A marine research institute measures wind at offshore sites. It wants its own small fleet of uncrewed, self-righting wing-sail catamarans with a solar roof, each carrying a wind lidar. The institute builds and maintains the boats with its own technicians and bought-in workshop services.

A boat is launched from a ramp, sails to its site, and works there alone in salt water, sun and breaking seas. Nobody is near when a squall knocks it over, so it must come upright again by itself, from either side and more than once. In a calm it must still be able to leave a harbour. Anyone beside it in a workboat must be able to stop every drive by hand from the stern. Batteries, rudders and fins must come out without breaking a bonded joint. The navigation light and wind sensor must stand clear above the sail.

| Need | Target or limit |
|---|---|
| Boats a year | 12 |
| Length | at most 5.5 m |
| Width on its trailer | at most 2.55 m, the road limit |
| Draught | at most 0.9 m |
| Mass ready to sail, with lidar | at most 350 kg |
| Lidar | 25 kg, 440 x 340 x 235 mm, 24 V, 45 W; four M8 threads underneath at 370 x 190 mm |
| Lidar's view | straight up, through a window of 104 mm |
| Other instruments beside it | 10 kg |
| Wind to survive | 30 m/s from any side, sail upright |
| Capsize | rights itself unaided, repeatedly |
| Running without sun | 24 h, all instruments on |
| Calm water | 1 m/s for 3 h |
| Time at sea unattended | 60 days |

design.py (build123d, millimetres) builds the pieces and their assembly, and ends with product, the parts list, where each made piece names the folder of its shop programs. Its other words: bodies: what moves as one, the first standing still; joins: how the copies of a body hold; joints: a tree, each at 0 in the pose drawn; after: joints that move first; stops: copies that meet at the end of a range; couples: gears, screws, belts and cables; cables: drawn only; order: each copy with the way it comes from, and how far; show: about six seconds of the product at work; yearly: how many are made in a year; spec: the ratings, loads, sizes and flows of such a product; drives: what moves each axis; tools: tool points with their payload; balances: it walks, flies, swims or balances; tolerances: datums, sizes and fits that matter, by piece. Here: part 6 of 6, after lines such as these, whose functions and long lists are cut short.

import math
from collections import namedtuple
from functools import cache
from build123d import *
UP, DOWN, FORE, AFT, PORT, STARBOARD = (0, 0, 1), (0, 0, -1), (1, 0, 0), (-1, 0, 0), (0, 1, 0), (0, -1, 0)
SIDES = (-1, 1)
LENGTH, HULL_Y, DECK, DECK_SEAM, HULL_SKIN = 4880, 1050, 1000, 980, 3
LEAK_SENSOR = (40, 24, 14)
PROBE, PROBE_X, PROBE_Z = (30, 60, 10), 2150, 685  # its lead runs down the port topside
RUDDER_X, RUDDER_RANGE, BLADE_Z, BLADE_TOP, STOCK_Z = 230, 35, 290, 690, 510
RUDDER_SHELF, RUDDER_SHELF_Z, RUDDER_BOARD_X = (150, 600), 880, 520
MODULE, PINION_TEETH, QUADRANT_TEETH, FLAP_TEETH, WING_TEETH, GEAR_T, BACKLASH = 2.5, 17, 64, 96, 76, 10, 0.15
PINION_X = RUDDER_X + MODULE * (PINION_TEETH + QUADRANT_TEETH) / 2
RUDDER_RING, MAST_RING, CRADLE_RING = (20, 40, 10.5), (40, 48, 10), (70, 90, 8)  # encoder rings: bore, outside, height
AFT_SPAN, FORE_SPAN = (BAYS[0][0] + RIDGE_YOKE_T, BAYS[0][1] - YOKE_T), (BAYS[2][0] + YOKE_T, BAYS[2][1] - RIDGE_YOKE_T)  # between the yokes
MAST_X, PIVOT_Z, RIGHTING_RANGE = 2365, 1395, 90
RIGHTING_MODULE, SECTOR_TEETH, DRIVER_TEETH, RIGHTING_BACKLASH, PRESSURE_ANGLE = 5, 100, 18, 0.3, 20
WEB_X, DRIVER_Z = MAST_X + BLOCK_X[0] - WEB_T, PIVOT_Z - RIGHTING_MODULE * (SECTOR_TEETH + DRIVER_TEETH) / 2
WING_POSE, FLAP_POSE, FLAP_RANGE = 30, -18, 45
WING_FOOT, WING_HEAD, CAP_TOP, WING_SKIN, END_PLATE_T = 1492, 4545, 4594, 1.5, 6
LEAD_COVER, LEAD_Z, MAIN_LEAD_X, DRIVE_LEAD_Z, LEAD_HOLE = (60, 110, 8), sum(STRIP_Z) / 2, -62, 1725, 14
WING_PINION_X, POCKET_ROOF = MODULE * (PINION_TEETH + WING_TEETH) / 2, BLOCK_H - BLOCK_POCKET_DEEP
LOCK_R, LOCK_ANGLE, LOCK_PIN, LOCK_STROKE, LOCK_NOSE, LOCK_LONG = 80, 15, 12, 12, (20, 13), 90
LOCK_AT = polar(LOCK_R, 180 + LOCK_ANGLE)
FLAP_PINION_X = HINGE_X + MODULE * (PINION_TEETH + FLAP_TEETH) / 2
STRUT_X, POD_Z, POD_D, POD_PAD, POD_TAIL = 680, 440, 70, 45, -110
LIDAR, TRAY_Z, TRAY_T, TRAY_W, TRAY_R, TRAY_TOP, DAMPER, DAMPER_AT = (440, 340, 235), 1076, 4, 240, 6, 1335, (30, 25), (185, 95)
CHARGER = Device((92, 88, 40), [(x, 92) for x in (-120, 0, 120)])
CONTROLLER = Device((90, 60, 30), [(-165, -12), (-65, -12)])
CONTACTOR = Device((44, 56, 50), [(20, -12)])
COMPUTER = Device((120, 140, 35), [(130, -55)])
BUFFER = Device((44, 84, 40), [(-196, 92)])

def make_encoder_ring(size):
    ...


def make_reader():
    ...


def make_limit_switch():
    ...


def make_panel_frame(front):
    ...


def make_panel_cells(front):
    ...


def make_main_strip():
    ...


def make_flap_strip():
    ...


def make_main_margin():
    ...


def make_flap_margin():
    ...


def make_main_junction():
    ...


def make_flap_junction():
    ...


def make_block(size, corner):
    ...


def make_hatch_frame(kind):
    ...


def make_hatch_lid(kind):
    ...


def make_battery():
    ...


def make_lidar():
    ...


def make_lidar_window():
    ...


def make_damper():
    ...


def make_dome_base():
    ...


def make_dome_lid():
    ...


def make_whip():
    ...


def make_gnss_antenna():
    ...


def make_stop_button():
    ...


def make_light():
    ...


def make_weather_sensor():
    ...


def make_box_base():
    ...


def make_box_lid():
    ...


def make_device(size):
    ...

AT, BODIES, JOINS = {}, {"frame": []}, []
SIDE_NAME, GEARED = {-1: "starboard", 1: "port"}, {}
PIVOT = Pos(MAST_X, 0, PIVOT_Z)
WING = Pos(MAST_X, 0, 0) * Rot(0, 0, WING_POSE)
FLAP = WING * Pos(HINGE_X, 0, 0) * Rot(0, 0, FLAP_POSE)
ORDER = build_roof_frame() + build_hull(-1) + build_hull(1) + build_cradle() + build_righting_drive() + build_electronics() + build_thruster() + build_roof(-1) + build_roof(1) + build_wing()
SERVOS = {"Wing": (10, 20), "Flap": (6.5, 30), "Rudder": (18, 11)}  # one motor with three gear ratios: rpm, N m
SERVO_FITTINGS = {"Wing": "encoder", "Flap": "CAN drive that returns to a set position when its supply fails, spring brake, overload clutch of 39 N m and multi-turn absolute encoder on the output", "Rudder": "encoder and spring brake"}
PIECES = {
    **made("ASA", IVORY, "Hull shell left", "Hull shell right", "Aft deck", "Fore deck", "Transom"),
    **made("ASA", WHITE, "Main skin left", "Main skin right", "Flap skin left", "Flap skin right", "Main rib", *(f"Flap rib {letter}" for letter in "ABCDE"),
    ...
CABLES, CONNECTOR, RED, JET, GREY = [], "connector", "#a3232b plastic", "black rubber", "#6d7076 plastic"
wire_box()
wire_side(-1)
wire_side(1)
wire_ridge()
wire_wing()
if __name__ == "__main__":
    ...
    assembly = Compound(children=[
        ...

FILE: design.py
        *[at * make_encoder_ring(CRADLE_RING) for at in AT["Cradle encoder ring"]],  # Cradle encoder ring
        *[at * make_reader() for at in AT["Rudder encoder reader"]],  # Rudder encoder reader
        *[at * make_reader() for at in AT["Mast encoder reader"]],  # Mast encoder reader
        *[at * make_reader() for at in AT["Cradle encoder reader"]],  # Cradle encoder reader
        *[at * make_limit_switch() for at in AT["Limit switch"]],  # Limit switch
        *[at * make_block(LEAK_SENSOR, 3) for at in AT["Leak sensor"]],  # Leak sensor
        *[at * make_block(PROBE, 8) for at in AT["Water probe"]],  # Water probe
        *[at * make_panel_frame(False) for at in AT["Panel frame"]],  # Panel frame
        *[at * make_panel_cells(False) for at in AT["Panel cells"]],  # Panel cells
        *[at * make_panel_frame(True) for at in AT["Front panel frame"]],  # Front panel frame
        *[at * make_panel_cells(True) for at in AT["Front panel cells"]],  # Front panel cells
        *[at * make_main_strip() for at in AT["Main solar strip"]],  # Main solar strip
        *[at * make_flap_strip() for at in AT["Flap solar strip"]],  # Flap solar strip
        *[at * make_main_margin() for at in AT["Main strip margin"]],  # Main strip margin
        *[at * make_flap_margin() for at in AT["Flap strip margin"]],  # Flap strip margin
        *[at * make_main_junction() for at in AT["Main junction box"]],  # Main junction box
        *[at * make_flap_junction() for at in AT["Flap junction box"]],  # Flap junction box
        *[at * make_hatch_frame("Hatch") for at in AT["Hatch frame"]],  # Hatch frame
        *[at * make_hatch_lid("Hatch") for at in AT["Hatch lid"]],  # Hatch lid
        *[at * make_hatch_frame("Battery hatch") for at in AT["Battery hatch frame"]],  # Battery hatch frame
        *[at * make_hatch_lid("Battery hatch") for at in AT["Battery hatch lid"]],  # Battery hatch lid
        *[at * make_hatch_frame("Service hatch") for at in AT["Service hatch frame"]],  # Service hatch frame
        *[at * make_hatch_lid("Service hatch") for at in AT["Service hatch lid"]],  # Service hatch lid
        *[at * make_battery() for at in AT["Battery"]],  # Battery
        *[at * make_lidar() for at in AT["Lidar"]],  # Lidar
        *[at * make_lidar_window() for at in AT["Lidar window"]],  # Lidar window
        *[at * make_damper() for at in AT["Damper"]],  # Damper
        *[at * make_dome_base() for at in AT["Satellite antenna base"]],  # Satellite antenna base
        *[at * make_dome_lid() for at in AT["Satellite antenna lid"]],  # Satellite antenna lid
        *[at * make_whip() for at in AT["Radio antenna"]],  # Radio antenna
        *[at * make_gnss_antenna() for at in AT["GNSS antenna"]],  # GNSS antenna
        *[at * make_stop_button() for at in AT["Stop button"]],  # Stop button
        *[at * make_light() for at in AT["Masthead light"]],  # Masthead light
        *[at * make_weather_sensor() for at in AT["Weather sensor"]],  # Weather sensor
        *[at * make_box_base() for at in AT["Box base"]],  # Box base
        *[at * make_box_lid() for at in AT["Box lid"]],  # Box lid
        *[at * make_device(CHARGER.size) for at in AT["Solar charger"]],  # Solar charger
        *[at * make_device(CONTROLLER.size) for at in AT["Motor controller"]],  # Motor controller
        *[at * make_device(CONTACTOR.size) for at in AT["Contactor"]],  # Contactor
        *[at * make_device(COMPUTER.size) for at in AT["Computer"]],  # Computer
        *[at * make_device(BUFFER.size) for at in AT["Flap buffer"]],  # Flap buffer
    ])


def hinge(name, on, moves, at, axis, **more):
    return {"name": name, "type": "hinge", "on": on, "moves": moves, "at": list(at), "axis": list(axis), **more}


def either_way(angle, middle=0):
    return [middle - angle, middle + angle]


RUDDERS = {side: f"{name} rudder" for side, name in SIDE_NAME.items()}
SPUR_DRIVES = [("wing", "wing pinion", "Wing", WING_TEETH), ("flap", "flap pinion", "Flap", FLAP_TEETH), *((f"{name} rudder", f"{name} pinion", "Rudder", QUADRANT_TEETH) for name in SIDE_NAME.values())]
SPUR_EFFICIENCY, SERVO_PEAK = 0.9, 1.3
TAIL_FORWARD, FLAP_STRAIGHT = 180 - WING_POSE, -FLAP_POSE
SWING_LEAN = 15  # a swing starts with the flap straight. Past FREE_SWING the third switch lets it go on only with the flap this far away from the roof, clear of the satellite antenna


def spur_drive(joint, rotor, motor, teeth):
    (rpm, torque), ratio = SERVOS[motor], teeth / PINION_TEETH
    rated = torque * ratio * SPUR_EFFICIENCY
    return {"joint": joint, "by": GEARED[rotor][:2], "rated": round(rated), "peak": round(SERVO_PEAK * rated), "speed": round(6 * rpm / ratio), "brake": "brake" in SERVO_FITTINGS[motor]}


product = {
    "name": "Solar wing-sail catamaran",
    "yearly": 12,
    "pieces": PIECES,
    "bodies": BODIES,
    "joins": JOINS,
    "joints": [
        hinge("righting", "frame", "cradle", PIVOT.position, FORE, range=either_way(RIGHTING_RANGE), after={"wing": TAIL_FORWARD, "flap": FLAP_STRAIGHT, "lock": LOCK_STROKE}),
        hinge("righting pinion", "frame", "righting pinion", (WEB_X, 0, DRIVER_Z), FORE),
        hinge("wing", "cradle", "wing", PIVOT.position, UP),
        hinge("wing pinion", "cradle", "wing pinion", (PIVOT * Pos(WING_PINION_X, 0, 0)).position, UP),
        {"name": "lock", "type": "slide", "on": "cradle", "moves": "lock", "at": list((PIVOT * Pos(*LOCK_AT)).position), "axis": list(UP), "range": [0, LOCK_STROKE], "after": {"wing": TAIL_FORWARD}},
        hinge("flap", "wing", "flap", (FLAP * Pos(0, 0, WING_FOOT)).position, UP, range=either_way(FLAP_RANGE, -FLAP_POSE)),
        hinge("flap pinion", "wing", "flap pinion", (WING * Pos(FLAP_PINION_X, 0, WING_FOOT)).position, UP),
        *(hinge(name, "frame", name, (RUDDER_X, side * HULL_Y, RUDDER_SHELF_Z), UP, range=either_way(RUDDER_RANGE)) for side, name in RUDDERS.items()),
        *(hinge(f"{name} pinion", "frame", f"{name} pinion", (PINION_X, side * HULL_Y, RUDDER_SHELF_Z), UP) for side, name in SIDE_NAME.items()),
        hinge("propeller", "frame", "propeller", (STRUT_X + POD_TAIL, 0, POD_Z), FORE),
    ],
    "stops": [{"joint": "lock", "at": end, "between": ["Wing lock bolt-1", "Wing lock-1"]} for end in (0, LOCK_STROKE)]
             + [{"joint": "flap", "at": -FLAP_POSE - s * FLAP_RANGE, "between": [dowel, "Main foot plate-1"]} for s, dowel in zip(SIDES, GEARED["flap stops"])],
    "couples": [
        {"follows": "righting pinion", "drive": "righting", "ratio": -SECTOR_TEETH / DRIVER_TEETH, "between": ["Righting pinion-1", "Sector rim-1"]},
        *({"follows": rotor, "drive": joint, "ratio": -teeth / PINION_TEETH, "between": GEARED[rotor][2:]} for joint, rotor, _, teeth in SPUR_DRIVES),
    ],
    "drives": [
        {"joint": "righting", "by": ["Righting motor-1", "Righting motor output-1"], "rated": 2600, "peak": 3500, "speed": 3, "brake": True},  # 520 N m x 100 / 18 x 0.9
        *(spur_drive(*drive) for drive in SPUR_DRIVES),
        {"joint": "lock", "by": ["Wing lock-1", "Wing lock bolt-1"], "rated": 30, "peak": 40, "speed": 100},
        {"joint": "propeller", "by": ["Thruster pod-1", "Thruster shaft-1"], "rated": 2.1, "peak": 3, "speed": 12000},
    ],
    "tools": [{"on": "Lidar tray-1", "at": [sum(FORE_SPAN) / 2, 0, TRAY_Z + TRAY_T], "payload_kg": 10}],  # instruments beside the lidar's 25 kg
    "balances": True,  # it floats, and ashore it needs trestles
    "tolerances": {"together": [["Sector web", "Cradle block"], ["Rudder blade", "Rudder stock"]]},
    "cables": CABLES,
    "order": ORDER,
    "show": [
        {"move": {"propeller": 720, "wing": -60, "flap": 45, **{name: 30 for name in RUDDERS.values()}}, "seconds": 1.2},
        {"move": {"propeller": 1440, "wing": 10, "flap": -20, **{name: -30 for name in RUDDERS.values()}}, "seconds": 1.2},
        {"move": {"wing": TAIL_FORWARD, "flap": FLAP_STRAIGHT, **{name: 0 for name in RUDDERS.values()}}, "seconds": 0.9},
        {"move": {"lock": LOCK_STROKE}, "seconds": 0.2},
        *({"move": {"righting": s * RIGHTING_RANGE, "flap": FLAP_STRAIGHT + s * SWING_LEAN}, "seconds": seconds} for s, seconds in ((1, 1), (-1, 1.5), (0, 0.8))),
        {"move": {"lock": 0}, "seconds": 0.2},
        {"move": {"wing": 0, "flap": 0}, "seconds": 0.8},
    ],
    "spec": {"size": [LENGTH, 2400, 5030], "grams": 280000, "volts": 24,
             # the wing broadside in 30 m/s, on the beam and from astern. Locked, it also puts 540 N m on the lock's bolt; unlocked, its clutch slips at 105 N m.
             # The flap's 263 N m in that wind slip its motor's clutch, at about 200, and it yields toward its stop
             "loads": [{"on": "Mast-1", "newtons": 1800, "way": list(way_), "at": [MAST_X, 0, LEAD_Z]} for way_ in (PORT, FORE)]},
}
